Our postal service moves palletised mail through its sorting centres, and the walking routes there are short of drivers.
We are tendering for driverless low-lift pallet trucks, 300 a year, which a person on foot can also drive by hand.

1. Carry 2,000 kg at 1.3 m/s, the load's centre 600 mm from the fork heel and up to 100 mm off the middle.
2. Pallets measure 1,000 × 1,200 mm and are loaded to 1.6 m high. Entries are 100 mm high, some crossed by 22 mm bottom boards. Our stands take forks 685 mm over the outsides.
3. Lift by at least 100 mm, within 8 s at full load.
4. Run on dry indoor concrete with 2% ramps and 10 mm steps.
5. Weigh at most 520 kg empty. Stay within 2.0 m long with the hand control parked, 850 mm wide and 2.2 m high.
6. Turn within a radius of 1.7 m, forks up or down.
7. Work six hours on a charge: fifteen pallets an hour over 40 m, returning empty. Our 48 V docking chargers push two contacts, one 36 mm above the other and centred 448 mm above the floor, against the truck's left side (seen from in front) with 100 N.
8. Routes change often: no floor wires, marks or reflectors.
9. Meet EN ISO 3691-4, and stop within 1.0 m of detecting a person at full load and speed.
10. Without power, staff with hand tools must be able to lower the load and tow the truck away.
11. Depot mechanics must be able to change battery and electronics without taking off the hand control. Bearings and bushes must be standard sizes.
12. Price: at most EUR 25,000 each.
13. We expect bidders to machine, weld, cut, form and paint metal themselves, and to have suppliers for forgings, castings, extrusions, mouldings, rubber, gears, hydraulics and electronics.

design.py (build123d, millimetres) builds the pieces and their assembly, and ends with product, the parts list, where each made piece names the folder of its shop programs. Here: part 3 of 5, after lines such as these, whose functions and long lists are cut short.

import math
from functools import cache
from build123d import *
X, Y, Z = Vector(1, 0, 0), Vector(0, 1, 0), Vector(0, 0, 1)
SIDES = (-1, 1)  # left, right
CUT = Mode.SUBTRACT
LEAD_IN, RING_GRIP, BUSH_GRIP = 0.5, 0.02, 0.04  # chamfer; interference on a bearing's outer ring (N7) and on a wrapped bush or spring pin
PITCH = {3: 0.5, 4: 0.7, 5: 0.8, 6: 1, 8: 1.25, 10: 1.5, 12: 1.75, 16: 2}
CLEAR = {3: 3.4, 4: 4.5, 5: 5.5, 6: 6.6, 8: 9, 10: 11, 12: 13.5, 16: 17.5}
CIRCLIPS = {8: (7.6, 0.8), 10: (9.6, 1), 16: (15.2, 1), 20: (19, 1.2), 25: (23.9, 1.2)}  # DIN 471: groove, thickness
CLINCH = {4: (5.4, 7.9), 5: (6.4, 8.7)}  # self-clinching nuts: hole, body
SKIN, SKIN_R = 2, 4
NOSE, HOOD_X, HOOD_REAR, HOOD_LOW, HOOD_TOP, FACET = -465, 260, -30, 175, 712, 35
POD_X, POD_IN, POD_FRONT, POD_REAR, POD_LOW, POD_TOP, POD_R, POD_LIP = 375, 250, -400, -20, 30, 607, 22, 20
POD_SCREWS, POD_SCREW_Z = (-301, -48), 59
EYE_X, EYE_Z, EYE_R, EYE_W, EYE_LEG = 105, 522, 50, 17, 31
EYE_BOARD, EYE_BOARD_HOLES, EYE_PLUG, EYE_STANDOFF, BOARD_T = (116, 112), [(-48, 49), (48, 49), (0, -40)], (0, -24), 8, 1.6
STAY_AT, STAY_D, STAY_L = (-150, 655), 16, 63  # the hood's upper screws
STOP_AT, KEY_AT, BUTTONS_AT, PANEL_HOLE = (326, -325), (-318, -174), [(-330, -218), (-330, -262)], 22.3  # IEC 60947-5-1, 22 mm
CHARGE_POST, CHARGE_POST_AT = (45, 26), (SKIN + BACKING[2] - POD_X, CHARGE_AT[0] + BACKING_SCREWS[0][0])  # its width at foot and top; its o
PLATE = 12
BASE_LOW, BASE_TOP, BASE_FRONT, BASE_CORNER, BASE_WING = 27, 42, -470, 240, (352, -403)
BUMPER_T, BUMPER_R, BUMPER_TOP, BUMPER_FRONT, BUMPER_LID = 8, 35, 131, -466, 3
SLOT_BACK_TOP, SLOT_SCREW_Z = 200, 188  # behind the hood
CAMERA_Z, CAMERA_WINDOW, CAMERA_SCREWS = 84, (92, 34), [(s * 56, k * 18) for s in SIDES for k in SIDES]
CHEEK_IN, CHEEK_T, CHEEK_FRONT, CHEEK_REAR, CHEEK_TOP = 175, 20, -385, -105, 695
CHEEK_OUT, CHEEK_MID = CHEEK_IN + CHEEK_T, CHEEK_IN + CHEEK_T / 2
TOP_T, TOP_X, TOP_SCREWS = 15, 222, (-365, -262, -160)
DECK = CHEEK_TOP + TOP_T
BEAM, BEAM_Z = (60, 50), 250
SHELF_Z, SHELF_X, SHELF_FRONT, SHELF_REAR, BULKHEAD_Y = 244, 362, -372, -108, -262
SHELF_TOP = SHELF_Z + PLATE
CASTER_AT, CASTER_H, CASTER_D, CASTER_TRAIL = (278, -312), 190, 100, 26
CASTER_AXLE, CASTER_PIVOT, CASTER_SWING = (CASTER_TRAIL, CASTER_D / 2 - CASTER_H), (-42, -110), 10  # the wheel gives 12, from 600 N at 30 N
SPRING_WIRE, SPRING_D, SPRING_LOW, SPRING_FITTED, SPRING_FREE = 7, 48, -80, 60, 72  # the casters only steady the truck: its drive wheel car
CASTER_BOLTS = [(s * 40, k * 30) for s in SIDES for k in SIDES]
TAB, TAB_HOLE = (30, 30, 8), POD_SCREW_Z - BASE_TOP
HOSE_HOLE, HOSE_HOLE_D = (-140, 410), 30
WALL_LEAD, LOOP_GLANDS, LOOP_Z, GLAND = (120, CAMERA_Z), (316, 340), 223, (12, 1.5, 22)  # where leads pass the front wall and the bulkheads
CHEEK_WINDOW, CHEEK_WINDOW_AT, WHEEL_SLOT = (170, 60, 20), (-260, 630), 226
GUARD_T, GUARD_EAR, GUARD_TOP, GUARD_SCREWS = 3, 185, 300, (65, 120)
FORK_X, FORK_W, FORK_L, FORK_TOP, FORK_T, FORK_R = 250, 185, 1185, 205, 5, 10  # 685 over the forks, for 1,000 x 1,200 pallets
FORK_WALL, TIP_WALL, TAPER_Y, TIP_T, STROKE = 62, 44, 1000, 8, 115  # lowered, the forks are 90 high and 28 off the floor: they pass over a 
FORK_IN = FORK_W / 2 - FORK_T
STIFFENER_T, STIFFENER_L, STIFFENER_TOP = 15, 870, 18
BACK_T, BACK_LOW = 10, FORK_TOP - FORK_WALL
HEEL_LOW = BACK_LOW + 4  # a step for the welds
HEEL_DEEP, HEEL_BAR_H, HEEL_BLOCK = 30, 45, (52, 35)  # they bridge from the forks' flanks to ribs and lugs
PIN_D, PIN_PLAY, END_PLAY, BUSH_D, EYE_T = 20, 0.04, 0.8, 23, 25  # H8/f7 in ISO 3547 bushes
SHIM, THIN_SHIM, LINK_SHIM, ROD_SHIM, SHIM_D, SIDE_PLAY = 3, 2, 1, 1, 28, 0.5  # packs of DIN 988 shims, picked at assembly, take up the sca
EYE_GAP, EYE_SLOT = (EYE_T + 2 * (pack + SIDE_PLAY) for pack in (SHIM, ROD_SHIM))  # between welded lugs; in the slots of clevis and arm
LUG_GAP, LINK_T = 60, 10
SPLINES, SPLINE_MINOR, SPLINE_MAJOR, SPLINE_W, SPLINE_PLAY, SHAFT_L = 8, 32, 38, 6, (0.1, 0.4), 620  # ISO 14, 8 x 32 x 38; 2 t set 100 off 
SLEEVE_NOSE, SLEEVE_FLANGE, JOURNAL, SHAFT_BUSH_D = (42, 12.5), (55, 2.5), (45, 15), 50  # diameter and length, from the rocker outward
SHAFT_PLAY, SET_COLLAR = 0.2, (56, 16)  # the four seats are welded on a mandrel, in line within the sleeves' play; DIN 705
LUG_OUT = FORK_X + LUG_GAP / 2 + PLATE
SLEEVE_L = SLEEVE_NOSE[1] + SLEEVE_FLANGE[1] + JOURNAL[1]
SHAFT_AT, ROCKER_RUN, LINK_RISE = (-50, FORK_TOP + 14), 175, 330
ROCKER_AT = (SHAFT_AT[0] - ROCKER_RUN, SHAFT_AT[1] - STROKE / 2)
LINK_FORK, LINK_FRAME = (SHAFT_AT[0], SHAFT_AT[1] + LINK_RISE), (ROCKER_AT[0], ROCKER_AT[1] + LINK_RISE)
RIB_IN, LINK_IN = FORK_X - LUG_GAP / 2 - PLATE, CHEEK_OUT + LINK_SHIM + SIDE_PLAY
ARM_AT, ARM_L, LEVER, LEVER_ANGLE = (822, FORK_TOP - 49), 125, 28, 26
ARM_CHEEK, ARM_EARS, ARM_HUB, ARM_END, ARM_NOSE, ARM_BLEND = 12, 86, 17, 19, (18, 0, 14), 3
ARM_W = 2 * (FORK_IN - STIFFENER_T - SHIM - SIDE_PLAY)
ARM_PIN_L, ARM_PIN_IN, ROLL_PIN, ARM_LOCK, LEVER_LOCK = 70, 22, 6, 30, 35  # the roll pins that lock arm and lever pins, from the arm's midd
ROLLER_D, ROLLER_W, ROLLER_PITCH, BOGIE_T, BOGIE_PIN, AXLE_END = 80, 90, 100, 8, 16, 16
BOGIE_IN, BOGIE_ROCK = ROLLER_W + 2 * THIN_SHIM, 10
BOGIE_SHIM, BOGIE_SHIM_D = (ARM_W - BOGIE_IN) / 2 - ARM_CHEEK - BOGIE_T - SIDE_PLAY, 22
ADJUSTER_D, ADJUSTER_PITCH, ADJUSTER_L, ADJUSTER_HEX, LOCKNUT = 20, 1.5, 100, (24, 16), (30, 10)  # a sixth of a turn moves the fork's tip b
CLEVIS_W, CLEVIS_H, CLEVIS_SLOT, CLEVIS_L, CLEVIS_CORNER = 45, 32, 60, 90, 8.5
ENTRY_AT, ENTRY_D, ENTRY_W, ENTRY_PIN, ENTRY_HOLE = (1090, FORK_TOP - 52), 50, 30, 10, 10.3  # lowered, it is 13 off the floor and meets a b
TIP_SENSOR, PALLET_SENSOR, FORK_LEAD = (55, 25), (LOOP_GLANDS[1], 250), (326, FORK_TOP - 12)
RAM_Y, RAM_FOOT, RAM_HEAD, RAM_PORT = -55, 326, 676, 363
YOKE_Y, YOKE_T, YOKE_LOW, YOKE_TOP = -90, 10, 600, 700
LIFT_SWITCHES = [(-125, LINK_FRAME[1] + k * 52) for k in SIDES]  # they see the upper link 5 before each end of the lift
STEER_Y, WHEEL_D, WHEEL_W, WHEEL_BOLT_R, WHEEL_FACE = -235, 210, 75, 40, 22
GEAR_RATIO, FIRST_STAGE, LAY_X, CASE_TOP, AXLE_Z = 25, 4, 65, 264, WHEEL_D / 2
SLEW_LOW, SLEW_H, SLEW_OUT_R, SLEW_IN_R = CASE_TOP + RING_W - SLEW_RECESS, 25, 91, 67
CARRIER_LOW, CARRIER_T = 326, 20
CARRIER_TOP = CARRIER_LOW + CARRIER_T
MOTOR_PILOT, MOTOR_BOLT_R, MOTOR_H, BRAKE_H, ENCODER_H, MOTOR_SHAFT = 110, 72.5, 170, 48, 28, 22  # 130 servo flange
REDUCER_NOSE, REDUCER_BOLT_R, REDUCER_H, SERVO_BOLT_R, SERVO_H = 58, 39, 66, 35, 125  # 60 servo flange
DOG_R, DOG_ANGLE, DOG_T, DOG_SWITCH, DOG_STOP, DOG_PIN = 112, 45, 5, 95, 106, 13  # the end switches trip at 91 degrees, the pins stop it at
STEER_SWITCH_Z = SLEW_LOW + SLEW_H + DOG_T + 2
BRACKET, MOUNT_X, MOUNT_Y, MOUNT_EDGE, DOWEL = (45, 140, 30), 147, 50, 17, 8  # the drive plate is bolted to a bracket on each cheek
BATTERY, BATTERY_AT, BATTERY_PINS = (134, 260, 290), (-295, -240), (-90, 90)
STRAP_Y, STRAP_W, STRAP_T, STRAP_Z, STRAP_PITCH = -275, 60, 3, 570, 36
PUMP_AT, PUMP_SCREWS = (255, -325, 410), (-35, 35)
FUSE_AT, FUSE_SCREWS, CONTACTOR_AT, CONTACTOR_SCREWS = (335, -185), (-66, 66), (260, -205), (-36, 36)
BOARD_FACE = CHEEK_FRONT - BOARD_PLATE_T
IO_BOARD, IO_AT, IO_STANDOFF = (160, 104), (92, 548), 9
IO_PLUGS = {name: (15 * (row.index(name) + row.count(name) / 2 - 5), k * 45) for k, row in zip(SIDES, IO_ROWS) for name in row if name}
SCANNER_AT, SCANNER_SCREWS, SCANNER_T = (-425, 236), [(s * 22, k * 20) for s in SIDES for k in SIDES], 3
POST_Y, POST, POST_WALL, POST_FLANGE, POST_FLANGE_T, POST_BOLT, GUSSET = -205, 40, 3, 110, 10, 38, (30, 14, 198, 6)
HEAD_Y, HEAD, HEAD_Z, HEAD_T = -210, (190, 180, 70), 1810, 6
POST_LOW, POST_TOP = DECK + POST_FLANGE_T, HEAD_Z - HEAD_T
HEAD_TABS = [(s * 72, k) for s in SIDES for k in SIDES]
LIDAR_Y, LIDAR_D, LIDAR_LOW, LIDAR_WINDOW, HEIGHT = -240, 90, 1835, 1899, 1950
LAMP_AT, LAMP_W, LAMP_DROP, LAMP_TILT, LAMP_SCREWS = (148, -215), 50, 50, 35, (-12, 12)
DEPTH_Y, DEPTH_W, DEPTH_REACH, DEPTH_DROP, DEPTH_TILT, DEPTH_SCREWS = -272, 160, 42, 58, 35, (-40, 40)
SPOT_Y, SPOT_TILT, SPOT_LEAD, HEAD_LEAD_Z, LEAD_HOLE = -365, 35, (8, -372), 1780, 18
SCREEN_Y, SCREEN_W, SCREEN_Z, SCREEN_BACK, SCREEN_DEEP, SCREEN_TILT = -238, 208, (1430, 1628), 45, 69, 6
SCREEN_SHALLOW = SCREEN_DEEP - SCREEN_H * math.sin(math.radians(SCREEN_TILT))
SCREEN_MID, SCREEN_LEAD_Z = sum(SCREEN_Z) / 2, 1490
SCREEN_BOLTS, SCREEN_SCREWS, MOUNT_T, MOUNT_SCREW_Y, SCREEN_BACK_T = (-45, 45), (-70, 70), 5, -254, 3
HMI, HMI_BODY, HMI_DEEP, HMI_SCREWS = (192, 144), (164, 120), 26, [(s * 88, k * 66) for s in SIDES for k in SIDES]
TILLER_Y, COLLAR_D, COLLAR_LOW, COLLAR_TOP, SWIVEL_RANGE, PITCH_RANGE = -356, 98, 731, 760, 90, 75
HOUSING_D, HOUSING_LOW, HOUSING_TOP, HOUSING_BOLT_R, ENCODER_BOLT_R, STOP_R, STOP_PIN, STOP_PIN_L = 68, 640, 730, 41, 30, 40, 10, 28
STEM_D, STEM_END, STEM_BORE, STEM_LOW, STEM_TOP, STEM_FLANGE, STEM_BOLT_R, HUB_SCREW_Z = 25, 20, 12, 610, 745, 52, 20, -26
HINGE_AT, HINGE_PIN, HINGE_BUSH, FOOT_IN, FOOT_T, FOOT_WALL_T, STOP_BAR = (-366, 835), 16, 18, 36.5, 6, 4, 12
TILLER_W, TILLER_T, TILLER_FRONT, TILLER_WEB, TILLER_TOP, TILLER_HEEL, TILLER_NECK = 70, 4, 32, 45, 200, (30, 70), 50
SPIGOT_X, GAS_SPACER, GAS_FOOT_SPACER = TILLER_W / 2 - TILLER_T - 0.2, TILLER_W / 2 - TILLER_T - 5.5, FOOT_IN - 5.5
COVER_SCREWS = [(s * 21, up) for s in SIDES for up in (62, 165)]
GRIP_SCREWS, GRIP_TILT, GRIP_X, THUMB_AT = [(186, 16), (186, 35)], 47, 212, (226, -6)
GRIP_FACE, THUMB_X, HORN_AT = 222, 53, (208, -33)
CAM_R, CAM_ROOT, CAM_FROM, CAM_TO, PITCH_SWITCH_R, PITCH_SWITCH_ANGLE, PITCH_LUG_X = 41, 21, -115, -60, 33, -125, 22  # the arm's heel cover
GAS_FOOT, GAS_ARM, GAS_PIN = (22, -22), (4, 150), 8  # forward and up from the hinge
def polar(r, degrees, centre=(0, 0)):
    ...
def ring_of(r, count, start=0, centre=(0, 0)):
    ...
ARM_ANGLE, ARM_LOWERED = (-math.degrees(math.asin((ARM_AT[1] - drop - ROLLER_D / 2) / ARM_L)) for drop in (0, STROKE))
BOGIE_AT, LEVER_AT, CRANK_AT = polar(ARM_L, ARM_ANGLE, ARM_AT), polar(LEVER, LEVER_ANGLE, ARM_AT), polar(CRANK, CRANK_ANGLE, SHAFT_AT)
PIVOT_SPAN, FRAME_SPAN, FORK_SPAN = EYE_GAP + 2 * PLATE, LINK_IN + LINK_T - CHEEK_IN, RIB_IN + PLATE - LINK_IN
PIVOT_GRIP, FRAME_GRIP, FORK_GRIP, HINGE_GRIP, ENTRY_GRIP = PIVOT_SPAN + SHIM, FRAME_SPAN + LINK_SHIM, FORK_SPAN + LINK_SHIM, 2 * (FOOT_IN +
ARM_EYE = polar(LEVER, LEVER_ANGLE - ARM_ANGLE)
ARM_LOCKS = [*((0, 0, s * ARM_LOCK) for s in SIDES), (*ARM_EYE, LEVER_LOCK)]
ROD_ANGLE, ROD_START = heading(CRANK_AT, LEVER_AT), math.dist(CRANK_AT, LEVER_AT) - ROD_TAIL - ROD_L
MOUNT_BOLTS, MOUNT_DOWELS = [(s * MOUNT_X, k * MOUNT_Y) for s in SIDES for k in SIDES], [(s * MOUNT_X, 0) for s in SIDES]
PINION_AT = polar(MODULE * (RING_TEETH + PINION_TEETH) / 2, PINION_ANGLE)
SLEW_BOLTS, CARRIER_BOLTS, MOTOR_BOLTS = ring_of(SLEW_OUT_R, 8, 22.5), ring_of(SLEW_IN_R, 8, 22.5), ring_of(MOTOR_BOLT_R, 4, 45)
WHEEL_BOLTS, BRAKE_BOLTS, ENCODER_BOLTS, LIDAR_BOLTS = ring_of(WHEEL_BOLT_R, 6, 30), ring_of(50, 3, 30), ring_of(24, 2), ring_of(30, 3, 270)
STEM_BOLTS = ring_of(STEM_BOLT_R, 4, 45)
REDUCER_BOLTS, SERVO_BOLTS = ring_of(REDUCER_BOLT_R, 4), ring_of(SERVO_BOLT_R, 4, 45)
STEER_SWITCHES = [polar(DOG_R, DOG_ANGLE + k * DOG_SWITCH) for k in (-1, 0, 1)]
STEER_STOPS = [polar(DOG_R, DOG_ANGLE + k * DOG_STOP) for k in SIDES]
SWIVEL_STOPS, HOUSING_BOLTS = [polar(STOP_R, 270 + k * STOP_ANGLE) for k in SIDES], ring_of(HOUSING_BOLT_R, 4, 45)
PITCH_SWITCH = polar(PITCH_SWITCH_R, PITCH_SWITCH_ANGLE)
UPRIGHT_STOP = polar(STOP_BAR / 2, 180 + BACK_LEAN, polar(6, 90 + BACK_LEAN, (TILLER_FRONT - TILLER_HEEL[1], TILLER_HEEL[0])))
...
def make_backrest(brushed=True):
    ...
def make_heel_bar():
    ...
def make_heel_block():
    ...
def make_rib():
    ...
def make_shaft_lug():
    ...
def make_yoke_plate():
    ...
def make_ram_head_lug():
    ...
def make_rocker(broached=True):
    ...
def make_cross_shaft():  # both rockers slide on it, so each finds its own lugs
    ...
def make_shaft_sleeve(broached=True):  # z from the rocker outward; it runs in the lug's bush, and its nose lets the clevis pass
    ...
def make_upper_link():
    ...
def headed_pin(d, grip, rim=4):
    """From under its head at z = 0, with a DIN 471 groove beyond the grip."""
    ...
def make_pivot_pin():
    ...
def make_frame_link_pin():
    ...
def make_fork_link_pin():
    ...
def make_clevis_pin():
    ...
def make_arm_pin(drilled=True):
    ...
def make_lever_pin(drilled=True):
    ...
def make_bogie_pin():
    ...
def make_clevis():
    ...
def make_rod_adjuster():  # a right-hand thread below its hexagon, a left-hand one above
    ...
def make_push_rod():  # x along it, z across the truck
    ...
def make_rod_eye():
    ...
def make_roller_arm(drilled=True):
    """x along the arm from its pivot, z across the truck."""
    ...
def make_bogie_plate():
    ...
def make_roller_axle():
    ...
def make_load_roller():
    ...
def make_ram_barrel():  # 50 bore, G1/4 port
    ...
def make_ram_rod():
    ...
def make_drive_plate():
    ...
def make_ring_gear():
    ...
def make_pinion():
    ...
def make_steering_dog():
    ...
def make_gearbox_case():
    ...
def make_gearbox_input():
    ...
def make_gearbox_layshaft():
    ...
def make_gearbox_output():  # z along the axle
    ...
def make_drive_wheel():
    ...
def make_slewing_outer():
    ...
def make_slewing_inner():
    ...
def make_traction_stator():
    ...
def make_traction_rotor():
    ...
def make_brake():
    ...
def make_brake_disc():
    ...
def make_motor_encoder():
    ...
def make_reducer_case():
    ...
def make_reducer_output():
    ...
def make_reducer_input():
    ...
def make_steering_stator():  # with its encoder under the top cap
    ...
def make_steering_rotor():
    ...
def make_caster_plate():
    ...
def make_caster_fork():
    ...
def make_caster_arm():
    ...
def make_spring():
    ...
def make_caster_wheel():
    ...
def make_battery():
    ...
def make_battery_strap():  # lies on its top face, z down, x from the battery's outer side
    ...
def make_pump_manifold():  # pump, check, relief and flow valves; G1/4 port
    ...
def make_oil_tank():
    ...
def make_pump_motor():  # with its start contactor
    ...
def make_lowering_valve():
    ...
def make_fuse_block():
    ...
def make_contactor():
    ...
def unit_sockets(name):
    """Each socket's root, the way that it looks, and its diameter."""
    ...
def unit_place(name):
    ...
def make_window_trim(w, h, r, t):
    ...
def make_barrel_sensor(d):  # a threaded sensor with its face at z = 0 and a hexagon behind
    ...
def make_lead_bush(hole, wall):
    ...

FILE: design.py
def make_screen_bracket():
    """Lies on the post's front face, to which it is welded."""
    t, half = MOUNT_T, 62
    with BuildPart() as bracket:
        with BuildSketch():
            outline((-10, -half, 5), (SCREEN_BACK - 2 * t, -half), (SCREEN_BACK - 2 * t, half), (-10, half, 5))
        extrude(amount=t)
        flange(Plane.XY, (SCREEN_BACK - 2 * t, half), (SCREEN_BACK - 2 * t, -half), 90, t, t, 34)
        drill(5, [(SCREEN_BACK, z, POST_Y - POST / 2 - MOUNT_SCREW_Y) for z in SCREEN_BOLTS], t, -X)
    return bracket.part


def make_screen():
    (w, h), (bw, bh) = HMI, HMI_BODY
    with BuildPart() as screen:
        block(-w / 2, w / 2, -h / 2, h / 2, -7, 0, 6)
        block(-77, 77, -43, 43, -7, -6, mode=CUT)
        block(-bw / 2, bw / 2, -bh / 2, bh / 2, 0, HMI_DEEP, 3)
        drill(4, on(HMI_SCREWS), 6)
    return screen.part


# ---------------------------------------------------------------- tiller

def make_tiller_housing():  # z from the top plate; two 6205 seats
    r, seat, low, top = HOUSING_D / 2, (52 - RING_GRIP) / 2, HOUSING_LOW - DECK, HOUSING_TOP - DECK
    with BuildPart() as housing:
        turned((26.5, low), (r - 1, low), (r, low + 1), (r, 0), (COLLAR_D / 2, 0), (COLLAR_D / 2, top - 0.5), (COLLAR_D / 2 - 0.5, top), (26.5, top), (seat, top - 0.5), (seat, top - 15), (23, top - 15), (23, low + 15), (seat, low + 15), (seat, low + 0.5))
        drill(CLEAR[6], on(HOUSING_BOLTS, top), top)
        sink(CLEAR[6], on(HOUSING_BOLTS, top), 3.6)
        drill(STOP_PIN, on(SWIVEL_STOPS, top), top)
        tap(4, on(ring_of(ENCODER_BOLT_R, 2), low), 11, Z)
    return housing.part


def make_tiller_collar():  # z from its top face
    r, q, low, seat = COLLAR_D / 2, STEM_FLANGE / 2, COLLAR_LOW - COLLAR_TOP, STEM_TOP - COLLAR_TOP
    with BuildPart() as collar:
        turned((r - 3, low), (r - 0.5, low), (r, low + 0.5), (r, -3), (r - 3, 0), (8, 0), (8, seat), (q, seat), (q, low + 8.5), (q + 0.5, low + 8), (r - 3, low + 8))
        drill(CLEAR[6], on(STEM_BOLTS), -seat)
        drill(STOP_PIN, [(0, -STOP_R, 0)], -low - 8)
    return collar.part


def make_tiller_stem():  # z from its top face
    pilot, r, end, q = (STEM_FLANGE - 0.06) / 2, STEM_D / 2, STEM_END / 2, STEM_BORE / 2
    shoulder, clip, low = HOUSING_TOP - STEM_TOP, HOUSING_LOW - STEM_TOP - 0.1, STEM_LOW - STEM_TOP
    groove, wide = CIRCLIPS[STEM_D][0] / 2, CIRCLIPS[STEM_D][1] + 0.1
    with BuildPart() as stem:
        turned((q, 0), (pilot - 0.5, 0), (pilot, -0.5), (pilot, shoulder + 1), (15.5, shoulder + 1), (15.5, shoulder), (r, shoulder), (r, clip), (groove, clip), (groove, clip - wide), (r, clip - wide), (r, clip - 3.2), (r - 0.8, clip - 4),
               (end, clip - 4), (end, low + 0.5), (end - 0.5, low), (q, low))
        drill(6, on(STEM_BOLTS), -shoulder - 1)
    return stem.part


def make_tiller_encoder():
    with BuildPart() as encoder:
        turned((20, 0), (HOUSING_D / 2, 0), (HOUSING_D / 2, -22), (15.1, -22), (15.1, -20), (22, -20), (22, -9), (15.1, -9), (15.1, -6), (20, -6))
        pegs(10, [(0, 30, -12)], 12, Y)
        drill(CLEAR[4], on(ring_of(ENCODER_BOLT_R, 2)), 22)
    return encoder.part


def make_tiller_encoder_hub():
    bore = (STEM_END + 0.04) / 2
    with BuildPart() as hub:
        turned((bore, -6), (15, -6), (15, -9.2), (21.8, -9.2), (21.8, -19.8), (15, -19.8), (15, STEM_LOW - HOUSING_LOW), (bore, STEM_LOW - HOUSING_LOW))
        drill(4, [(0, 0, HUB_SCREW_Z)], 15, -Y)
    return hub.part


def make_foot_cheek():
    """x forward and y up from the hinge."""
    low = COLLAR_TOP - HINGE_AT[1]
    with BuildPart() as cheek:
        with BuildSketch():
            outline((26, low), (78, -34, 8), (76, -10, 10), (24, 26, 20), (-36, 52, 10), (-58, 50, 10), (-62, -10, 20), (-46, low))
        extrude(amount=FOOT_T)
        seats(HINGE_PIN, [(0, 0)], FOOT_T)
        seats(STOP_BAR, [UPRIGHT_STOP, LEVEL_STOP], FOOT_T)
        seats(GAS_PIN, [GAS_FOOT], FOOT_T)
    return cheek.part


def make_foot_wall():
    with BuildPart() as wall:
        with BuildSketch():
            Rectangle(2 * FOOT_IN, 56, align=(Align.CENTER, Align.MIN))
        extrude(amount=FOOT_WALL_T)
    return wall.part


def make_switch_lug():  # on the foot's rear wall
    (root, slope), (forward, up) = FOOT_WALLS[1], PITCH_SWITCH
    face = polar(FOOT_WALL_T, slope - 90, root)
    with BuildPart() as lug:
        with BuildSketch():
            outline(polar(28, slope, face), (forward + 12, up - 13, 8), (forward + 12, up + 14, 8), polar(54, slope, face))
            holes(12, [PITCH_SWITCH])
        extrude(amount=FOOT_T)
    return lug.part


def make_hinge_pin():
    return headed_pin(HINGE_PIN, HINGE_GRIP)


def make_tiller_arm():
    """Lies on its front web: y up from the hinge, z rearward."""
    t = TILLER_T
    half, side = TILLER_W / 2 - 2 * t, lambda up, deep, *r: (up - TILLER_WEB, deep - 2 * t, *r)
    heel = [polar(r, a) for r, a in ((CAM_ROOT, CAM_FROM), (CAM_R, CAM_FROM), (CAM_R + 1, (CAM_FROM + CAM_TO) / 2), (CAM_R, CAM_TO), (CAM_ROOT, CAM_TO))]
    with BuildPart() as arm:
        block(-half, 0, TILLER_WEB, TILLER_TOP, 0, t)
        with BuildSketch(bend(Plane.XY, (-half, TILLER_WEB), (-half, TILLER_TOP), 90, t, t)):
            outline(side(TILLER_WEB, 2 * t), side(TILLER_TOP, 2 * t), side(TILLER_TOP, TILLER_NECK), side(*TILLER_HEEL), side(-8, 52, 8),
                    *(side(up, TILLER_FRONT - forward, 2) for forward, up in heel), side(-8, 13, 8), side(TILLER_WEB - 6, 13))
            holes(HINGE_BUSH, [side(0, TILLER_FRONT)])
            holes(GAS_PIN, [side(GAS_ARM[1], TILLER_FRONT - GAS_ARM[0])])
            holes(CLEAR[6], [side(*s) for s in GRIP_SCREWS])
        extrude(amount=t)
        mirror(about=Plane.YZ)
        block(-16, 16, 76, 150, 0, t, 6, CUT)
        drill(4, on(COVER_SCREWS), t, Z)
    return arm.part


def make_tiller_back():
    with BuildPart() as strip:
        with BuildSketch():
            Rectangle(TILLER_W - 2 * TILLER_T, 146, align=(Align.CENTER, Align.MAX))
        extrude(amount=TILLER_T)
    return strip.part


def make_tiller_cover():
    """Lies on the arm's web, z forward; its kicked foot guards the hinge, and it meets the level stop."""
    half = TILLER_W / 2 - 2 * TILLER_T
    with BuildPart() as cover:
        with BuildSketch():
            outline(*both_sides((half, TILLER_WEB + 1), (half, 174, 4)))
            holes(CLEAR[4], COVER_SCREWS)
        extrude(amount=SKIN)
        kick = flange(Plane.XY, (half, TILLER_WEB + 1), (-half, TILLER_WEB + 1), 40, SKIN, SKIN, 16)
        flange(kick, (0, 16), (2 * half, 16), -40, SKIN, SKIN, 36)
    return cover.part


def make_gas_spring():  # z from the rod's eye to the barrel's; rod and barrel as one piece
    long = math.dist(GAS_FOOT, GAS_ARM)
    eyes = [(-5, 0, z) for z in (0, long)]
    with BuildPart() as spring:
        pegs(6, [(0, 0, 0)], long)
        pegs(15, [(0, 0, long - 92)], 83)
        pegs(15, eyes, 10, X)
        drill(GAS_PIN + 0.1, eyes, 10, X)
    return spring.part


def rounded_loft(rows):
    """Through rounded sections across y: (y, width, z from, z to, corner)."""
    faces = [Face(Wire.make_polygon([(-w / 2, y, z0), (w / 2, y, z0), (w / 2, y, z1), (-w / 2, y, z1)])) for y, w, z0, z1, _ in rows]
    return Solid.make_loft([f.fillet_2d(row[4], f.vertices()).outer_wire() for f, row in zip(faces, rows)])


GRIP = at((0, HINGE_AT[0] - TILLER_FRONT + TILLER_NECK / 2, HINGE_AT[1] + TILLER_TOP), (0, *polar(1, 90 - GRIP_TILT)), -X)
TILLER = at((0, HINGE_AT[0] - TILLER_FRONT, HINGE_AT[1]), Y, -X)
ARM_IN_GRIP = GRIP.inverse() * TILLER


def make_tiller_head():
    """y along the head from the arm's top, z toward the operator's thumbs."""
    spine = rounded_loft([(8, 68, -21, 27, 8), (50, 68, -26, 36, 10), (110, 76, -31, 44, 14), (170, 98, -36, 52, 18), (GRIP_FACE, 104, -36, 56, 20)])
    with BuildPart() as loop:
        with BuildSketch(Plane.XY.offset(-27)):
            outline((20, 62), (150, 70, 90), (GRIP_X + 6, 118, 48), (GRIP_X - 4, 200, 62), (100, 238, 60), (20, 238))
            outline((48, 150, 12), (150, 110, 30), (GRIP_X - 24, 130, 18), (GRIP_X - 32, 178, 32), (96, 208, 30), (48, 208, 12), mode=CUT)
        extrude(amount=30)
        fillet([e for e in loop.edges().filter_by(Plane.XY) if e.center().X > 21], 13)
    with BuildPart() as neck:
        with BuildSketch(Plane.YZ.offset(-TILLER_W / 2 + 1)):
            outline((TILLER_TOP, 0), (TILLER_TOP + 22, -18), (TILLER_TOP + 50, 18), (TILLER_TOP + 18, 47, 14), (TILLER_TOP, TILLER_NECK))
        extrude(amount=TILLER_W - 2)
        block(-SPIGOT_X, SPIGOT_X, TILLER_TOP - 26, TILLER_TOP, 2 * TILLER_T, 45)  # its spigot
        for s in SIDES:
            drill(6, [(s * SPIGOT_X, *p) for p in GRIP_SCREWS], 14, -X * s)
    with BuildPart() as head:
        add([loop.part, mirror(loop.part, Plane.YZ, mode=Mode.PRIVATE), spine])
        add(ARM_IN_GRIP * Solid.make_box(2 * TILLER_W, 30, 2 * TILLER_NECK, Plane((-TILLER_W, TILLER_TOP - 30, -20))), mode=CUT)
        add(ARM_IN_GRIP * neck.part)
        for s in SIDES:
            drill(82, [(s * THUMB_X, *THUMB_AT)], 43, X * s)
        pegs(20, [(-105, *THUMB_AT)], 210, X)
        block(-51, 51, GRIP_FACE, GRIP_FACE + 60, -60, 70, mode=CUT)
        block(-46, 46, HORN_AT[0] - 9, HORN_AT[0] + 9, HORN_AT[1] - 10, HORN_AT[1], 6, CUT)
    return head.part


def make_belly_button():
    with BuildPart() as button:
        add(rounded_loft([(0, 99, -36, 54, 16), (18, 100, -38, 51, 18), (34, 98, -37, 44, 19), (45, 93, -31, 36, 20), (50, 82, -21, 26, 18)]))
    return button.part


def make_butterfly():
    with BuildPart() as wing:
        tube(58, 0, 0, 22, 4)
        with BuildSketch(Plane.XY.offset(6)):
            lever((0, 0, 22), (28, -16, 6))
            lever((0, 0, 22), (-8, 32, 6))
        extrude(amount=36)
        drill(20, [(0, 0, 0)], 42, Z)
    return wing.part


def make_horn_bar():
    with BuildPart() as bar:
        block(-46, 46, -9, 9, -8, 0, 6)
    return bar.part


# ---------------------------------------------------------------- standard parts

def socket_key(d, top, deep):
    extrude(Plane.XY.offset(top) * Face(Wire.make_polygon(ring_of(d * 0.42, 6))), amount=deep, dir=-Z, mode=CUT)


@cache
def make_cap_screw(d, length):  # ISO 4762
    head = {3: 5.5, 4: 7, 5: 8.5, 6: 10, 8: 13, 10: 16, 12: 18}[d] / 2
    with BuildPart() as screw:
        turned((0, -length), (d / 2 - 0.5, -length), (d / 2, 0.5 - length), (d / 2, 0), (head, 0), (head, 0.9 * d), (head - 0.1 * d, d), (0, d))
        socket_key(d, d, d / 2)
    return screw.part


@cache
def make_button_screw(d, length):  # ISO 7380
    head, high = {3: 5.7, 4: 7.6, 5: 9.5, 6: 10.5}[d] / 2, 0.55 * d
    with BuildPart() as screw:
        turned((0, -length), (d / 2 - 0.5, -length), (d / 2, 0.5 - length), (d / 2, 0), (head, 0), (head, 0.15 * high), (0.8 * head, 0.6 * high), (0.42 * head, high), (0, high))
        socket_key(0.75 * d, high, 0.3 * d)
    return screw.part


@cache
def make_sunk_screw(d, length):  # ISO 10642
    with BuildPart() as screw:
        turned((0, -length), (d / 2 - 0.8, -length), (d / 2, 0.8 - length), (d / 2, -0.62 * d), (1.12 * d, 0), (0, 0))
        socket_key(0.8 * d, 0, 0.4 * d)
    return screw.part


@cache
def make_ring(outer, inner, length, edge=0):  # washers, spacers and bearing rings, from z = 0
    with BuildPart() as ring:
        tube(outer, inner, 0, length, edge)
    return ring.part


def make_shim(thick, d=PIN_D, outer=SHIM_D):  # DIN 988, its bore D12
    return make_ring(outer, d + 0.2, thick)


def make_bush(seat, bore, length):  # ISO 3547
    return make_ring(seat + BUSH_GRIP, bore, length, 0.3)


@cache
def make_nut(d, flats, high):
    with BuildPart() as nut:
        with BuildSketch():
            RegularPolygon(flats / 2, 6, major_radius=False)
            holes(d, [(0, 0)])
        extrude(amount=high)
    return nut.part


@cache
def make_circlip(d):  # DIN 471
    (groove, thick), gap = CIRCLIPS[d], min(3, d / 4)
    with BuildPart() as clip:
        tube(groove + max(4.4, d / 5), groove, 0, thick, 0)
        block(-gap / 2, gap / 2, 0, d, 0, thick, mode=CUT)
    return clip.part


def make_flanged_bush():
    with BuildPart() as bush:
        turned((HINGE_PIN / 2 + 0.02, 1), (12, 1), (12, 0), (HINGE_BUSH / 2, 0), (HINGE_BUSH / 2, -TILLER_T), (HINGE_PIN / 2 + 0.02, -TILLER_T))
    return bush.part


def make_clinch_nut(d):
    shank, body = (size / 2 for size in CLINCH[d])
    with BuildPart() as nut:
        turned((d / 2, -0.9), (shank, -0.9), (shank, 0), (body, 0), (body, 2), (d / 2, 2))
    return nut.part


@cache
def make_spring_pin(d, length):  # ISO 8752, as squeezed into its hole
    with BuildPart() as pin:
        tube(d + BUSH_GRIP, 0.62 * d, 0, length, 0.08 * d)
        with BuildSketch():
            Rectangle(d, 0.5, rotation=225, align=(Align.MIN, Align.CENTER))
        extrude(amount=length, mode=CUT)
    return pin.part


def make_set_collar():  # DIN 705 A
    outer, wide = SET_COLLAR
    with BuildPart() as collar:
        tube(outer, SPLINE_MAJOR, 0, wide, 1)
        drill(8, [(0, 0, wide / 2)], outer, Y)
    return collar.part

def make_gland():  # it grips a lead of 3 to 6.5
    d, _, high = GLAND
    with BuildPart() as gland:
        turned((0, -8), (d / 2, -8), (d / 2, 5.5), (7.4, 5.5), (7.4, 18), (d / 2, high), (0, high))
        for start, tall in ((0, 3.5), (5.5, 10.5)):
            with BuildSketch(Plane.XY.offset(start)):
                RegularPolygon(7.5, 6, major_radius=False)
            extrude(amount=tall)
        drill(5, [(0, 0, high)], high + 8)
    return gland.part


def make_set_screw(d, length):  # ISO 4026
    with BuildPart() as screw:
        tube(d, 0, -length, 0)
        socket_key(0.65 * d, 0, 0.4 * d)
    return screw.part


# ---------------------------------------------------------------- places

FORKS = [s * FORK_X for s in SIDES]
UNIT = Pos(0, STEER_Y, 0)
AXLE, MOTOR, REDUCER = UNIT * at((0, 0, AXLE_Z), X, Y), UNIT * Pos(0, 0, CARRIER_TOP), UNIT * Pos(*PINION_AT, CARRIER_TOP)
BRAKE, SERVO = MOTOR * Pos(0, 0, MOTOR_H), REDUCER * Pos(0, 0, REDUCER_H)
CASTERS = [Pos(s * CASTER_AT[0], CASTER_AT[1], CASTER_H) for s in SIDES]
ARMS = [across(x, ARM_AT, ARM_ANGLE) for x in FORKS]
RODS = [across(x, CRANK_AT, ROD_ANGLE) for x in FORKS]
ROLLER_AT = [(x, BOGIE_AT[0] + k * ROLLER_PITCH / 2, BOGIE_AT[1]) for x in FORKS for k in SIDES]
ROLLERS = [at(p, X, Y) for p in ROLLER_AT]
ROLLER_BEARINGS = [roller * Pos(0, 0, z) for roller in ROLLERS for z in (-ROLLER_W / 2, ROLLER_W / 2 - 14)]
PIVOTS = [at((PIVOT_SPAN / 2, RAM_Y, z), -X) for z in (RAM_FOOT, RAM_HEAD)] + [at((s * (FORK_X + PIVOT_SPAN / 2), *ROCKER_AT), -X * s) for s in SIDES]
SLEEVES = [at((x + s * EYE_T / 2, *SHAFT_AT), X * s, Y * s) for x in FORKS for s in SIDES]
SET_COLLARS = [sleeve * Pos(0, 0, SLEEVE_L) for sleeve in (SLEEVES[0], SLEEVES[-1])]
GLANDS = [at((x, BULKHEAD_Y, LOOP_Z), Y, X) for x in (-LOOP_GLANDS[0], *LOOP_GLANDS)] + [facing(-BACK_T, s * FORK_LEAD[0], FORK_LEAD[1]) for s in SIDES]
CLEVIS_PINS, BOGIE_PINS, ENTRY_PINS = ([at((s * (FORK_X + grip / 2), *p), -X * s) for s in SIDES] for p, grip in ((CRANK_AT, CLEVIS_W), (BOGIE_AT, ARM_W), (ENTRY_AT, ENTRY_GRIP)))
FRAME_PINS = [at((s * (LINK_IN + LINK_T), *LINK_FRAME), -X * s) for s in SIDES]
FORK_PINS = [at((s * (RIB_IN + PLATE), *LINK_FORK), -X * s) for s in SIDES]
PHOTOCELLS = [facing(FORK_L - 1, s * (FORK_X + TIP_SENSOR[0]), FORK_TOP - TIP_SENSOR[1]) for s in SIDES] + [facing(-1, *PALLET_SENSOR)]
HOOD, LEFT, RIGHT = at((0, NOSE, 0), Y, -X), at((-POD_X, 0, 0), X, Y), at((POD_X, 0, 0), -X, -Y)
EYE_POSTS = [(s * EYE_X + x, EYE_Z + z) for s in SIDES for x, z in EYE_BOARD_HOLES]
OPERATORS = [(s * STOP_AT[0], STOP_AT[1]) for s in SIDES] + [KEY_AT, *BUTTONS_AT]
SCANNER, BUMPER_CAMERA = Pos(0, *SCANNER_AT), facing(BUMPER_FRONT + BUMPER_T, 0, CAMERA_Z)
POST_AXIS, LIDAR, TILLER_AXIS = Pos(0, POST_Y, 0), Pos(0, LIDAR_Y, LIDAR_LOW), Pos(0, TILLER_Y, 0)
LAMP_BRACKETS = [at((s * LAMP_AT[0], LAMP_AT[1], POST_TOP), -Z, Y) for s in SIDES]
LAMPS = [at((s * LAMP_AT[0], LAMP_AT[1], POST_TOP - LAMP_DROP), (s * polar(1, LAMP_TILT)[1], 0, -polar(1, LAMP_TILT)[0]), Y) for s in SIDES]
DEPTH_BRACKET = at((0, DEPTH_Y, POST_TOP), -Z, -X)
DEPTH = at((0, DEPTH_Y - DEPTH_REACH, POST_TOP - DEPTH_DROP), (0, *polar(1, 180 + DEPTH_TILT)), X)
SCREEN = at((SCREEN_BACK + (SCREEN_DEEP + SCREEN_SHALLOW) / 2, SCREEN_Y, SCREEN_MID), (polar(-1, SCREEN_TILT)[0], 0, polar(-1, SCREEN_TILT)[1]), -Y)
GAS_LOW, GAS_HIGH = (Vector(0, HINGE_AT[0] - forward, HINGE_AT[1] + up) for forward, up in (GAS_FOOT, GAS_ARM))
TILLER_BEARINGS = [TILLER_AXIS * Pos(0, 0, z) for z in (HOUSING_LOW, HOUSING_TOP - 15)]
FOOT_OUT = FOOT_IN + FOOT_T
TILLER_COVER = facing(HINGE_AT[0] - TILLER_FRONT, 0, HINGE_AT[1])


def foot(x, spot=(0, 0)):
    """A place in the tiller's foot, forward and up from the hinge, growing toward -x."""
    return at((x, *HINGE_AT), -X, -Y) * Pos(*spot)


def beside(x, gap, thick, centre):
    """Two places, one to each side of a gap."""
    return [across(x + offset, centre) for offset in (-gap / 2 - thick, gap / 2)]


def flanking(gap, thick, centre=(0, 0)):
    """Four places, one to each side of each fork's middle."""
    return [place for x in FORKS for place in beside(x, gap, thick, centre)]


def each(places, piece):
    return [place * piece for place in places]


def clips(pins, grip):
    """The places of these headed pins' circlips."""
    return [pin * Pos(0, 0, grip + END_PLAY + 0.05) for pin in pins]


def shims(pins, *faces):
    """The places of the shim packs that lie behind these faces, along each pin."""
    return [pin * Pos(0, 0, face + SIDE_PLAY / 2) for pin in pins for face in faces]


def pattern(place, spots, z=0, way=Z):
    """Places for screws whose heads look along way."""
    return [place * at(p, way) for p in on(spots, z)]


def n(name, *numbers):
    """Names of copies: n("Pin", 3) is the first three; n("Pin", 3, 4) the third and the fourth."""
    return [f"{name}-{k}" for k in range(*((1, numbers[0] + 1) if len(numbers) == 1 else (numbers[0], numbers[1] + 1)))]


def one(*names):
    return [f"{name}-1" for name in names]


def joined(how, these, those):
    """Each of these with its own share of those."""
    return [[a, those[k * len(those) // len(these)], how] for k, a in enumerate(these)]


def put(copies, way=None, travel=60):
    copies = [copies] if isinstance(copies, str) else copies
    return {"put": copies} if way is None else {"put": copies, "from": list(way), "travel": travel}


def route(copies, *moves):
    return {**put(copies), "path": [list(move) for move in moves]}


def sided(name, travel=60, first=1, count=1, inward=False):
    """Steps for the left and the right copies, each from its own side."""
    return [put(n(name, first + k * count, first + (k + 1) * count - 1), X * (-s if inward else s), travel) for k, s in enumerate(SIDES)]


def group(name, *steps):
    return {"group": name, "steps": list(steps)}


def hinge(name, parent, child, point, axis=X, **more):
    return {"name": name, "type": "hinge", "on": parent, "moves": child, "at": list(point), "axis": list(axis), **more}


def slide(name, parent, child, point, axis, travel, **more):
    return {**hinge(name, parent, child, point, axis, range=travel, **more), "type": "slide"}


def cable(d, finish, *way, body="chassis"):
    """A cable round its corners, bent to more than three diameters. way holds points; legs such as "y-424 z442 x", each a run along one axis
    to that value, or to the next point's; and, in a list, the body that carries it from there on."""
    corners = []
    for k, item in enumerate(way):
        if isinstance(item, list):
            body = item[0]
        elif isinstance(item, str):
            goal = Vector(next(p for p in way[k:] if not isinstance(p, (str, list))))
            for leg in item.split():
                axis, here = {"x": X, "y": Y, "z": Z}[leg[0]], corners[-1][1]
                corners.append((body, here + axis * (float(leg[1:] or goal.dot(axis)) - here.dot(axis))))
        else:
            corners.append((body, Vector(item)))
    ways = [(b - a).normalized() for (_, a), (_, b) in zip(corners, corners[1:])]
    through = [(*corners[0], ways[0])]
    for (body, corner), come, go in zip(corners[1:], ways, ways[1:]):
        back = (3 * d + 1) * math.tan(math.radians(come.get_angle(go) / 2))
        through += [(body, corner - come * back, come), (body, corner + go * back, go)] if back > 0.5 else [(body, corner, come + go)]
    through.append((*corners[-1], ways[-1]))
    return {"d": d, "finish": finish, "through": [[body, [round(v, 2) for v in p], [round(v, 3) for v in w.normalized()]] for body, p, w in through]}


def spot(place, *point):
    return (place * Pos(*point)).position


def socket(name, label):
    root, way, _ = unit_sockets(name)[label]
    return spot(unit_place(name), root + way * 8)


def plug(name):
    return spot(facing(BOARD_FACE - IO_STANDOFF, *IO_AT), *IO_PLUGS[name], BOARD_T)


def lifting(*drops):
    rock = lambda drop: ARM_ANGLE + math.degrees(math.asin((ARM_AT[1] - drop - ROLLER_D / 2) / ARM_L))
    return [{"move": {"lift": -b, "left bogie": rock(b), "right bogie": rock(b)}, "seconds": abs(b - a) / 100, "steady": True} for a, b in zip(drops, drops[1:])]


def threads(d, points, way, length, male=False, pitch=None):
    return [{"male": male, "d": d, "pitch": pitch or PITCH[d], "from": list(p), "to": list(Vector(p) + way * length)} for p in points]


def made(name, material, finish, **more):
    return {name: {"folder": name.lower().replace(" ", "_"), "material": material, "finish": finish, **more}}


def bought(name, what, finish=None, grams=None, *tapped, **more):
    entry = {"bought": what, "finish": finish, "grams": grams, "threads": [t for some in tapped for t in some], **more}
    return {name: {key: value for key, value in entry.items() if value}}


if __name__ == "__main__":
    assembly = Compound(children=[
        Pos(0, 0, BASE_LOW) * make_base_plate(),  # Base plate-1
        *each(pair(CHEEK_IN, CHEEK_T), make_cheek()),  # Cheek
        Pos(0, RAM_Y, BEAM_Z + BEAM[1] / 2) * make_cross_beam(),  # Cross beam-1
        *each(pair(EYE_GAP / 2, PLATE, (RAM_Y, RAM_FOOT)), make_ram_foot_lug()),  # Ram foot lug
        *each([UNIT * Pos(*p, CARRIER_LOW) * Rot(0, 0, a) for p, a in zip(MOUNT_DOWELS, (180, 0))], make_drive_bracket()),  # Drive bracket
        *each(pattern(UNIT, MOUNT_DOWELS, CARRIER_LOW - 18), make_ring(DOWEL, 0, 30, 0.8)),  # Drive dowel
        *each([CASTERS[0] * Pos(0, 0, PLATE) * Rot(0, 180, 0), CASTERS[1]], make_caster_shelf()),  # Caster shelf
        *each([at((-CHEEK_OUT, BULKHEAD_Y - PLATE, CASTER_H + PLATE), Y, -X), facing(BULKHEAD_Y, CHEEK_OUT, CASTER_H + PLATE)], make_bulkhead()),  # Bulkhead
        *each(flanking(EYE_GAP, PLATE, ROCKER_AT), make_rocker_lug()),  # Rocker lug
        Pos(0, 0, SHELF_Z) * make_battery_shelf(),  # Battery shelf-1
        facing(CHARGE_POST_AT[1] + PLATE / 2, CHARGE_POST_AT[0], SHELF_TOP) * make_charging_post(),  # Charging post-1
        Pos(0, 0, SHELF_Z) * make_power_shelf(),  # Power shelf-1
        facing(CHEEK_FRONT + PLATE) * make_front_wall(),  # Front wall-1
        at((0, BUMPER_FRONT, BASE_TOP), Y, -X) * make_bumper(),  # Bumper-1
        Pos(0, 0, BUMPER_TOP - BUMPER_LID) * make_bumper_lid(),  # Bumper lid-1
        *each([facing(CHEEK_FRONT - BUMPER_LID, s * CHEEK_MID, SLOT_SCREW_Z) for s in SIDES], make_button_screw(6, 12)),  # Bumper lid screw
        *each([p for y in POD_SCREWS for p in pair(POD_X - SKIN - TAB[2], TAB[2], (y, BASE_TOP))] + [facing(HEAD_Y + k * (HEAD[1] / 2 - SKIN - TAB[2] / 2) + TAB[2] / 2, x, HEAD_Z) for x, k in HEAD_TABS], make_cover_tab()),  # Cover tab
        *each([at((s * CHEEK_OUT, *STAY_AT), X * s) for s in SIDES], make_hood_stay()),  # Hood stay
        *each([at((s * CHEEK_IN, *CHEEK_WINDOW_AT), X * s, Y) for s in SIDES], make_window_trim(*CHEEK_WINDOW, CHEEK_T)),  # Cheek grommet
        at((CHEEK_OUT, *HOSE_HOLE), X) * make_lead_bush(HOSE_HOLE_D, CHEEK_T),  # Hose grommet-1
        *each([facing(CHEEK_FRONT, s * WALL_LEAD[0], WALL_LEAD[1]) for s in SIDES], make_lead_bush(LEAD_HOLE, PLATE)),  # Wall grommet
        *each(GLANDS, make_gland()),  # Lead gland
        facing(CHEEK_REAR + GUARD_T) * make_drive_guard(),  # Drive guard-1
        *each([at((s * CHEEK_MID, CHEEK_REAR + GUARD_T, z), Y) for s in SIDES for z in GUARD_SCREWS], make_button_screw(6, 12)),  # Guard screw
        Pos(0, 0, CHEEK_TOP) * make_top_plate(),  # Top plate-1
        *each([Pos(s * CHEEK_MID, y, DECK - 0.24) for s in SIDES for y in TOP_SCREWS], make_sunk_screw(8, 30)),  # Top plate screw
        Pos(0, 0, BASE_LOW) * make_contact_edge(),  # Contact edge-1
        *each(CASTERS, make_caster_plate()),  # Caster plate
        *each(CASTERS, make_caster_fork()),  # Caster fork
        *each(CASTERS, make_caster_arm()),  # Caster arm
        *each([c * Pos(0, 0, SPRING_LOW) for c in CASTERS], make_spring()),  # Suspension spring
        *each([c * at((0, *CASTER_AXLE), X) for c in CASTERS], make_caster_wheel()),  # Caster wheel
        *each([p for c in CASTERS for p in pattern(c, CASTER_BOLTS, -5, -Z)], make_cap_screw(8, 16)),  # Caster screw

        facing(0) * make_backrest(),  # Backrest-1
        *each([at((x, 0, FORK_TOP), -Z, -X) for x in FORKS], make_fork()),  # Fork
        *each(flanking(2 * (FORK_IN - STIFFENER_T), STIFFENER_T), make_fork_stiffener()),  # Fork stiffener
        *each([at((FORKS[0], FORK_L - TIP_T, FORK_TOP), Y, -X), facing(FORK_L, FORKS[1], FORK_TOP)], make_tip_plate()),  # Tip plate
        *each(flanking(ENTRY_W + 1, TIP_T, ENTRY_AT), make_entry_lug()),  # Entry lug
        *each([across(x - ENTRY_W / 2, ENTRY_AT) for x in FORKS], make_entry_roller()),  # Entry roller
        *each(ENTRY_PINS, headed_pin(ENTRY_PIN, ENTRY_GRIP)),  # Entry pin
        *each(clips(ENTRY_PINS, ENTRY_GRIP), make_circlip(ENTRY_PIN)),  # Entry circlip
        *each(pair(RIB_IN, PLATE), make_rib()),  # Rib
        *each(pair(FORK_X + LUG_GAP / 2, PLATE), make_shaft_lug()),  # Shaft lug
        Pos(0, -BACK_T, HEEL_LOW) * make_heel_bar(),  # Heel bar-1
        *each([Pos(x, -BACK_T, HEEL_LOW) for x in (-LUG_OUT - HEEL_BLOCK[0], LUG_OUT)], make_heel_block()),  # Heel block
        facing(YOKE_Y, 0, YOKE_LOW) * make_yoke_plate(),  # Yoke plate-1
        *each(pair(EYE_GAP / 2, PLATE, (RAM_Y, RAM_HEAD)), make_ram_head_lug()),  # Ram head lug
        *each(flanking(LUG_GAP, PLATE, SHAFT_AT), make_bush(SHAFT_BUSH_D, JOURNAL[0] + 0.06, PLATE)),  # Shaft bush
        *each(flanking(FORK_W - 40, 20, ARM_AT), make_bush(BUSH_D, PIN_D, 20)),  # Arm bush
        *each(PHOTOCELLS, make_barrel_sensor(18)),  # Photocell
        *each([cell * Pos(0, 0, t - 1) for cell, t in zip(PHOTOCELLS, (TIP_T, TIP_T, BACK_T))], make_nut(18, 24, 4)),  # Photocell nut
        across(0, SHAFT_AT) * make_cross_shaft(),  # Cross shaft-1
        *each([across(x - EYE_T / 2, SHAFT_AT) for x in FORKS], make_rocker()),  # Rocker
        *each(SLEEVES, make_shaft_sleeve()),  # Shaft sleeve
        *each(shims(SLEEVES, SLEEVE_L - JOURNAL[1]), make_shim(THIN_SHIM, JOURNAL[0], SLEEVE_FLANGE[0])),  # Sleeve shim
        *each(SET_COLLARS, make_set_collar()),  # Shaft collar
        *each([collar * at((0, (SPLINE_MAJOR - SPLINE_PLAY[1]) / 2 + 10, SET_COLLAR[1] / 2), Y) for collar in SET_COLLARS], make_set_screw(8, 10)),  # Shaft collar screw
        *each([across(x - EYE_T / 2, p) for x in FORKS for p in (ROCKER_AT, CRANK_AT)], make_bush(BUSH_D, PIN_D, EYE_T)),  # Rocker bush
        *each(pair(LINK_IN, LINK_T, LINK_FRAME), make_upper_link()),  # Upper link
        *each([across(x, p) for x in (-LINK_IN - LINK_T, LINK_IN) for p in (LINK_FRAME, LINK_FORK)], make_bush(BUSH_D, PIN_D, LINK_T)),  # Link bush
        *each(PIVOTS, make_pivot_pin()),  # Pivot pin
        *each(CLEVIS_PINS, make_clevis_pin()),  # Clevis pin
        *each(FRAME_PINS, make_frame_link_pin()),  # Frame link pin
        *each(FORK_PINS, make_fork_link_pin()),  # Fork link pin
        *each(shims(PIVOTS, PLATE, (PIVOT_SPAN + EYE_T) / 2, PIVOT_SPAN), make_shim(SHIM)),  # Pivot shim
        *each(shims(FRAME_PINS, LINK_T, FRAME_SPAN) + shims(FORK_PINS, PLATE, FORK_SPAN), make_shim(LINK_SHIM)),  # Link shim
        *each(clips(PIVOTS, PIVOT_GRIP) + clips(CLEVIS_PINS, CLEVIS_W) + clips(FRAME_PINS, FRAME_GRIP) + clips(FORK_PINS, FORK_GRIP), make_circlip(PIN_D)),  # Circlip
        *each(RODS, make_clevis()),  # Clevis
        *each([rod * at((CLEVIS_L, 0, 0), X, Z) for rod in RODS], make_nut(ADJUSTER_D, *LOCKNUT)),  # Rod locknut
        *each([rod * at(((CLEVIS_L + ROD_START) / 2, 0, 0), X, Z) for rod in RODS], make_rod_adjuster()),  # Rod adjuster
        *each([rod * at((ROD_START, 0, 0), -X, Z) for rod in RODS], make_nut(ADJUSTER_D, *LOCKNUT)),  # Left-hand locknut
        *each([rod * Pos(ROD_START, 0, 0) for rod in RODS], make_push_rod()),  # Push rod
        *each([across(x - EYE_T / 2, LEVER_AT, ROD_ANGLE) for x in FORKS], make_rod_eye()),  # Rod eye
        *each([across(x - EYE_T / 2, LEVER_AT) for x in FORKS], make_bush(BUSH_D, PIN_D, EYE_T)),  # Rod bush
        *each([p for x in FORKS for centre in (CRANK_AT, LEVER_AT) for p in beside(x, EYE_T + SIDE_PLAY, ROD_SHIM, centre)], make_shim(ROD_SHIM)),  # Rod shim
        *each(ARMS, make_roller_arm()),  # Roller arm
        *each([arm * at((0, 0, s * ARM_PIN_IN), Z * s, X) for arm in ARMS for s in SIDES], make_arm_pin()),  # Arm pin
        *each(flanking(ARM_W + SIDE_PLAY, SHIM, ARM_AT), make_shim(SHIM)),  # Arm shim
        *each([arm * Pos(*ARM_EYE, -ARM_EARS / 2) for arm in ARMS], make_lever_pin()),  # Lever pin
        *each(BOGIE_PINS, make_bogie_pin()),  # Bogie pin
        *each(clips(BOGIE_PINS, ARM_W), make_circlip(BOGIE_PIN)),  # Bogie circlip
        *each([arm * at((x - 16, y, z), X) for arm in ARMS for x, y, z in ARM_LOCKS], make_spring_pin(ROLL_PIN, 32)),  # Roll pin
        *each(flanking(BOGIE_IN, BOGIE_T, BOGIE_AT), make_bogie_plate()),  # Bogie plate
        *each(flanking(BOGIE_IN, BOGIE_T, BOGIE_AT), make_bush(HINGE_BUSH, BOGIE_PIN, BOGIE_T)),  # Bogie bush
        *each(flanking(BOGIE_IN + 2 * BOGIE_T + SIDE_PLAY, BOGIE_SHIM, BOGIE_AT), make_shim(BOGIE_SHIM, BOGIE_PIN, BOGIE_SHIM_D)),  # Bogie shim
        *each(ROLLERS, make_roller_axle()),  # Roller axle
        *each(ROLLERS, make_load_roller()),  # Load roller
        *each(ROLLER_BEARINGS, make_ring(28.6, 20, 14)),  # Roller bearing inner
        *each(ROLLER_BEARINGS, make_ring(47, 29.2, 14, 0.3)),  # Roller bearing outer
        *each([roller * Pos(0, 0, z) for roller in ROLLERS for z in (-BOGIE_IN / 2, ROLLER_W / 2)], make_shim(THIN_SHIM)),  # Roller shim
        Pos(0, RAM_Y, RAM_FOOT) * make_ram_barrel(),  # Lift cylinder barrel-1
        Pos(0, RAM_Y, RAM_HEAD) * make_ram_rod(),  # Lift cylinder rod-1
        *each([at((LINK_IN - 1.5, *p), -X) for p in LIFT_SWITCHES] + pattern(UNIT, STEER_SWITCHES, STEER_SWITCH_Z) + [foot(TILLER_W / 2 - TILLER_T - 2, PITCH_SWITCH)], make_barrel_sensor(12)),  # Inductive switch
        *each([at((CHEEK_IN, *p), -X) for p in LIFT_SWITCHES] + pattern(MOTOR, STEER_SWITCHES) + [foot(PITCH_LUG_X, PITCH_SWITCH)], make_nut(12, 17, 4)),  # Inductive switch nut

        UNIT * Pos(0, 0, CARRIER_LOW) * make_drive_plate(),  # Drive plate-1
        *each(pattern(MOTOR, MOUNT_BOLTS), make_cap_screw(12, 45)),  # Drive plate screw
        *each(pattern(MOTOR, STEER_STOPS, -40), make_spring_pin(DOG_PIN, 40)),  # Steering stop
        UNIT * Pos(0, 0, SLEW_LOW) * make_slewing_inner(),  # Slewing ring inner-1
        UNIT * Pos(0, 0, SLEW_LOW) * make_slewing_outer(),  # Slewing ring outer-1
        *each(pattern(MOTOR, CARRIER_BOLTS, -0.24), make_sunk_screw(8, 35)),  # Slewing ring screw
        UNIT * Pos(0, 0, CASE_TOP) * make_ring_gear(),  # Ring gear-1
        UNIT * Pos(0, 0, SLEW_LOW + SLEW_H) * Rot(0, 0, DOG_ANGLE) * make_steering_dog(),  # Steering dog-1
        *each(pattern(UNIT, SLEW_BOLTS[:2], SLEW_LOW + SLEW_H + DOG_T), make_cap_screw(8, 60)),  # Dog screw
        *each(pattern(UNIT, SLEW_BOLTS[2:], SLEW_LOW + SLEW_H), make_cap_screw(8, 55)),  # Ring gear screw
        UNIT * make_gearbox_case(),  # Gearbox case-1
        UNIT * make_gearbox_input(),  # Gearbox input-1
        UNIT * Pos(LAY_X, 0, 0) * make_gearbox_layshaft(),  # Gearbox layshaft-1
        AXLE * make_gearbox_output(),  # Gearbox output-1
        AXLE * make_drive_wheel(),  # Drive wheel-1
        *each(pattern(AXLE, WHEEL_BOLTS, WHEEL_FACE - 12, -Z), make_cap_screw(10, 30)),  # Wheel bolt
        MOTOR * make_traction_stator(),  # Traction stator-1
        MOTOR * make_traction_rotor(),  # Traction rotor-1
        *each(pattern(MOTOR, MOTOR_BOLTS, 12), make_cap_screw(8, 30)),  # Motor screw
        BRAKE * make_brake(),  # Brake-1
        BRAKE * make_brake_disc(),  # Brake disc-1
        *each(pattern(BRAKE, BRAKE_BOLTS, BRAKE_H), make_cap_screw(5, 55)),  # Brake screw
        BRAKE * Pos(0, 0, BRAKE_H) * make_motor_encoder(),  # Motor encoder-1
        *each(pattern(BRAKE, ENCODER_BOLTS, BRAKE_H + 4), make_cap_screw(3, 10)),  # Motor encoder screw
        REDUCER * make_reducer_case(),  # Steering reducer case-1
        REDUCER * make_reducer_input(),  # Steering reducer input-1
        REDUCER * make_reducer_output(),  # Steering reducer output-1
        *each(pattern(REDUCER, REDUCER_BOLTS, 10), make_cap_screw(5, 20)),  # Reducer screw
        SERVO * make_steering_stator(),  # Steering stator-1
        SERVO * make_steering_rotor(),  # Steering rotor-1
        *each(pattern(SERVO, SERVO_BOLTS, 8), make_cap_screw(5, 16)),  # Servo screw
        UNIT * Pos(*PINION_AT, CASE_TOP - 1) * make_pinion(),  # Pinion-1
        UNIT * Pos(*PINION_AT, CASE_TOP - 4) * make_ring(22, 6.6, 3),  # Pinion washer-1
        UNIT * at((*PINION_AT, CASE_TOP - 4), -Z) * make_cap_screw(6, 16),  # Pinion screw-1

        Pos(*BATTERY_AT, SHELF_TOP) * make_battery(),  # Battery-1
        at((-SHELF_X, STRAP_Y, SHELF_TOP + BATTERY[2] + STRAP_T), -Z, X) * make_battery_strap(),  # Battery strap-1
        *each([at((-x - STRAP_T, STRAP_Y + k * STRAP_PITCH / 2, z), -X) for x, z in ((SHELF_X, SHELF_Z + PLATE / 2), (CHEEK_OUT, STRAP_Z)) for k in SIDES], make_cap_screw(6, 16)),  # Strap screw

        Pos(*PUMP_AT) * make_pump_manifold(),  # Pump manifold-1
        Pos(*PUMP_AT) * make_oil_tank(),  # Oil tank-1
        Pos(*PUMP_AT) * make_pump_motor(),  # Pump motor-1
        Pos(*PUMP_AT) * make_lowering_valve(),  # Lowering valve-1
        *each([at((CHEEK_IN, PUMP_AT[1] + y, PUMP_AT[2]), -X) for y in PUMP_SCREWS], make_cap_screw(10, 35)),  # Pump screw
        Pos(*FUSE_AT, SHELF_TOP) * make_fuse_block(),  # Main fuse-1
        Pos(*CONTACTOR_AT, SHELF_TOP) * make_contactor(),  # Main contactor-1
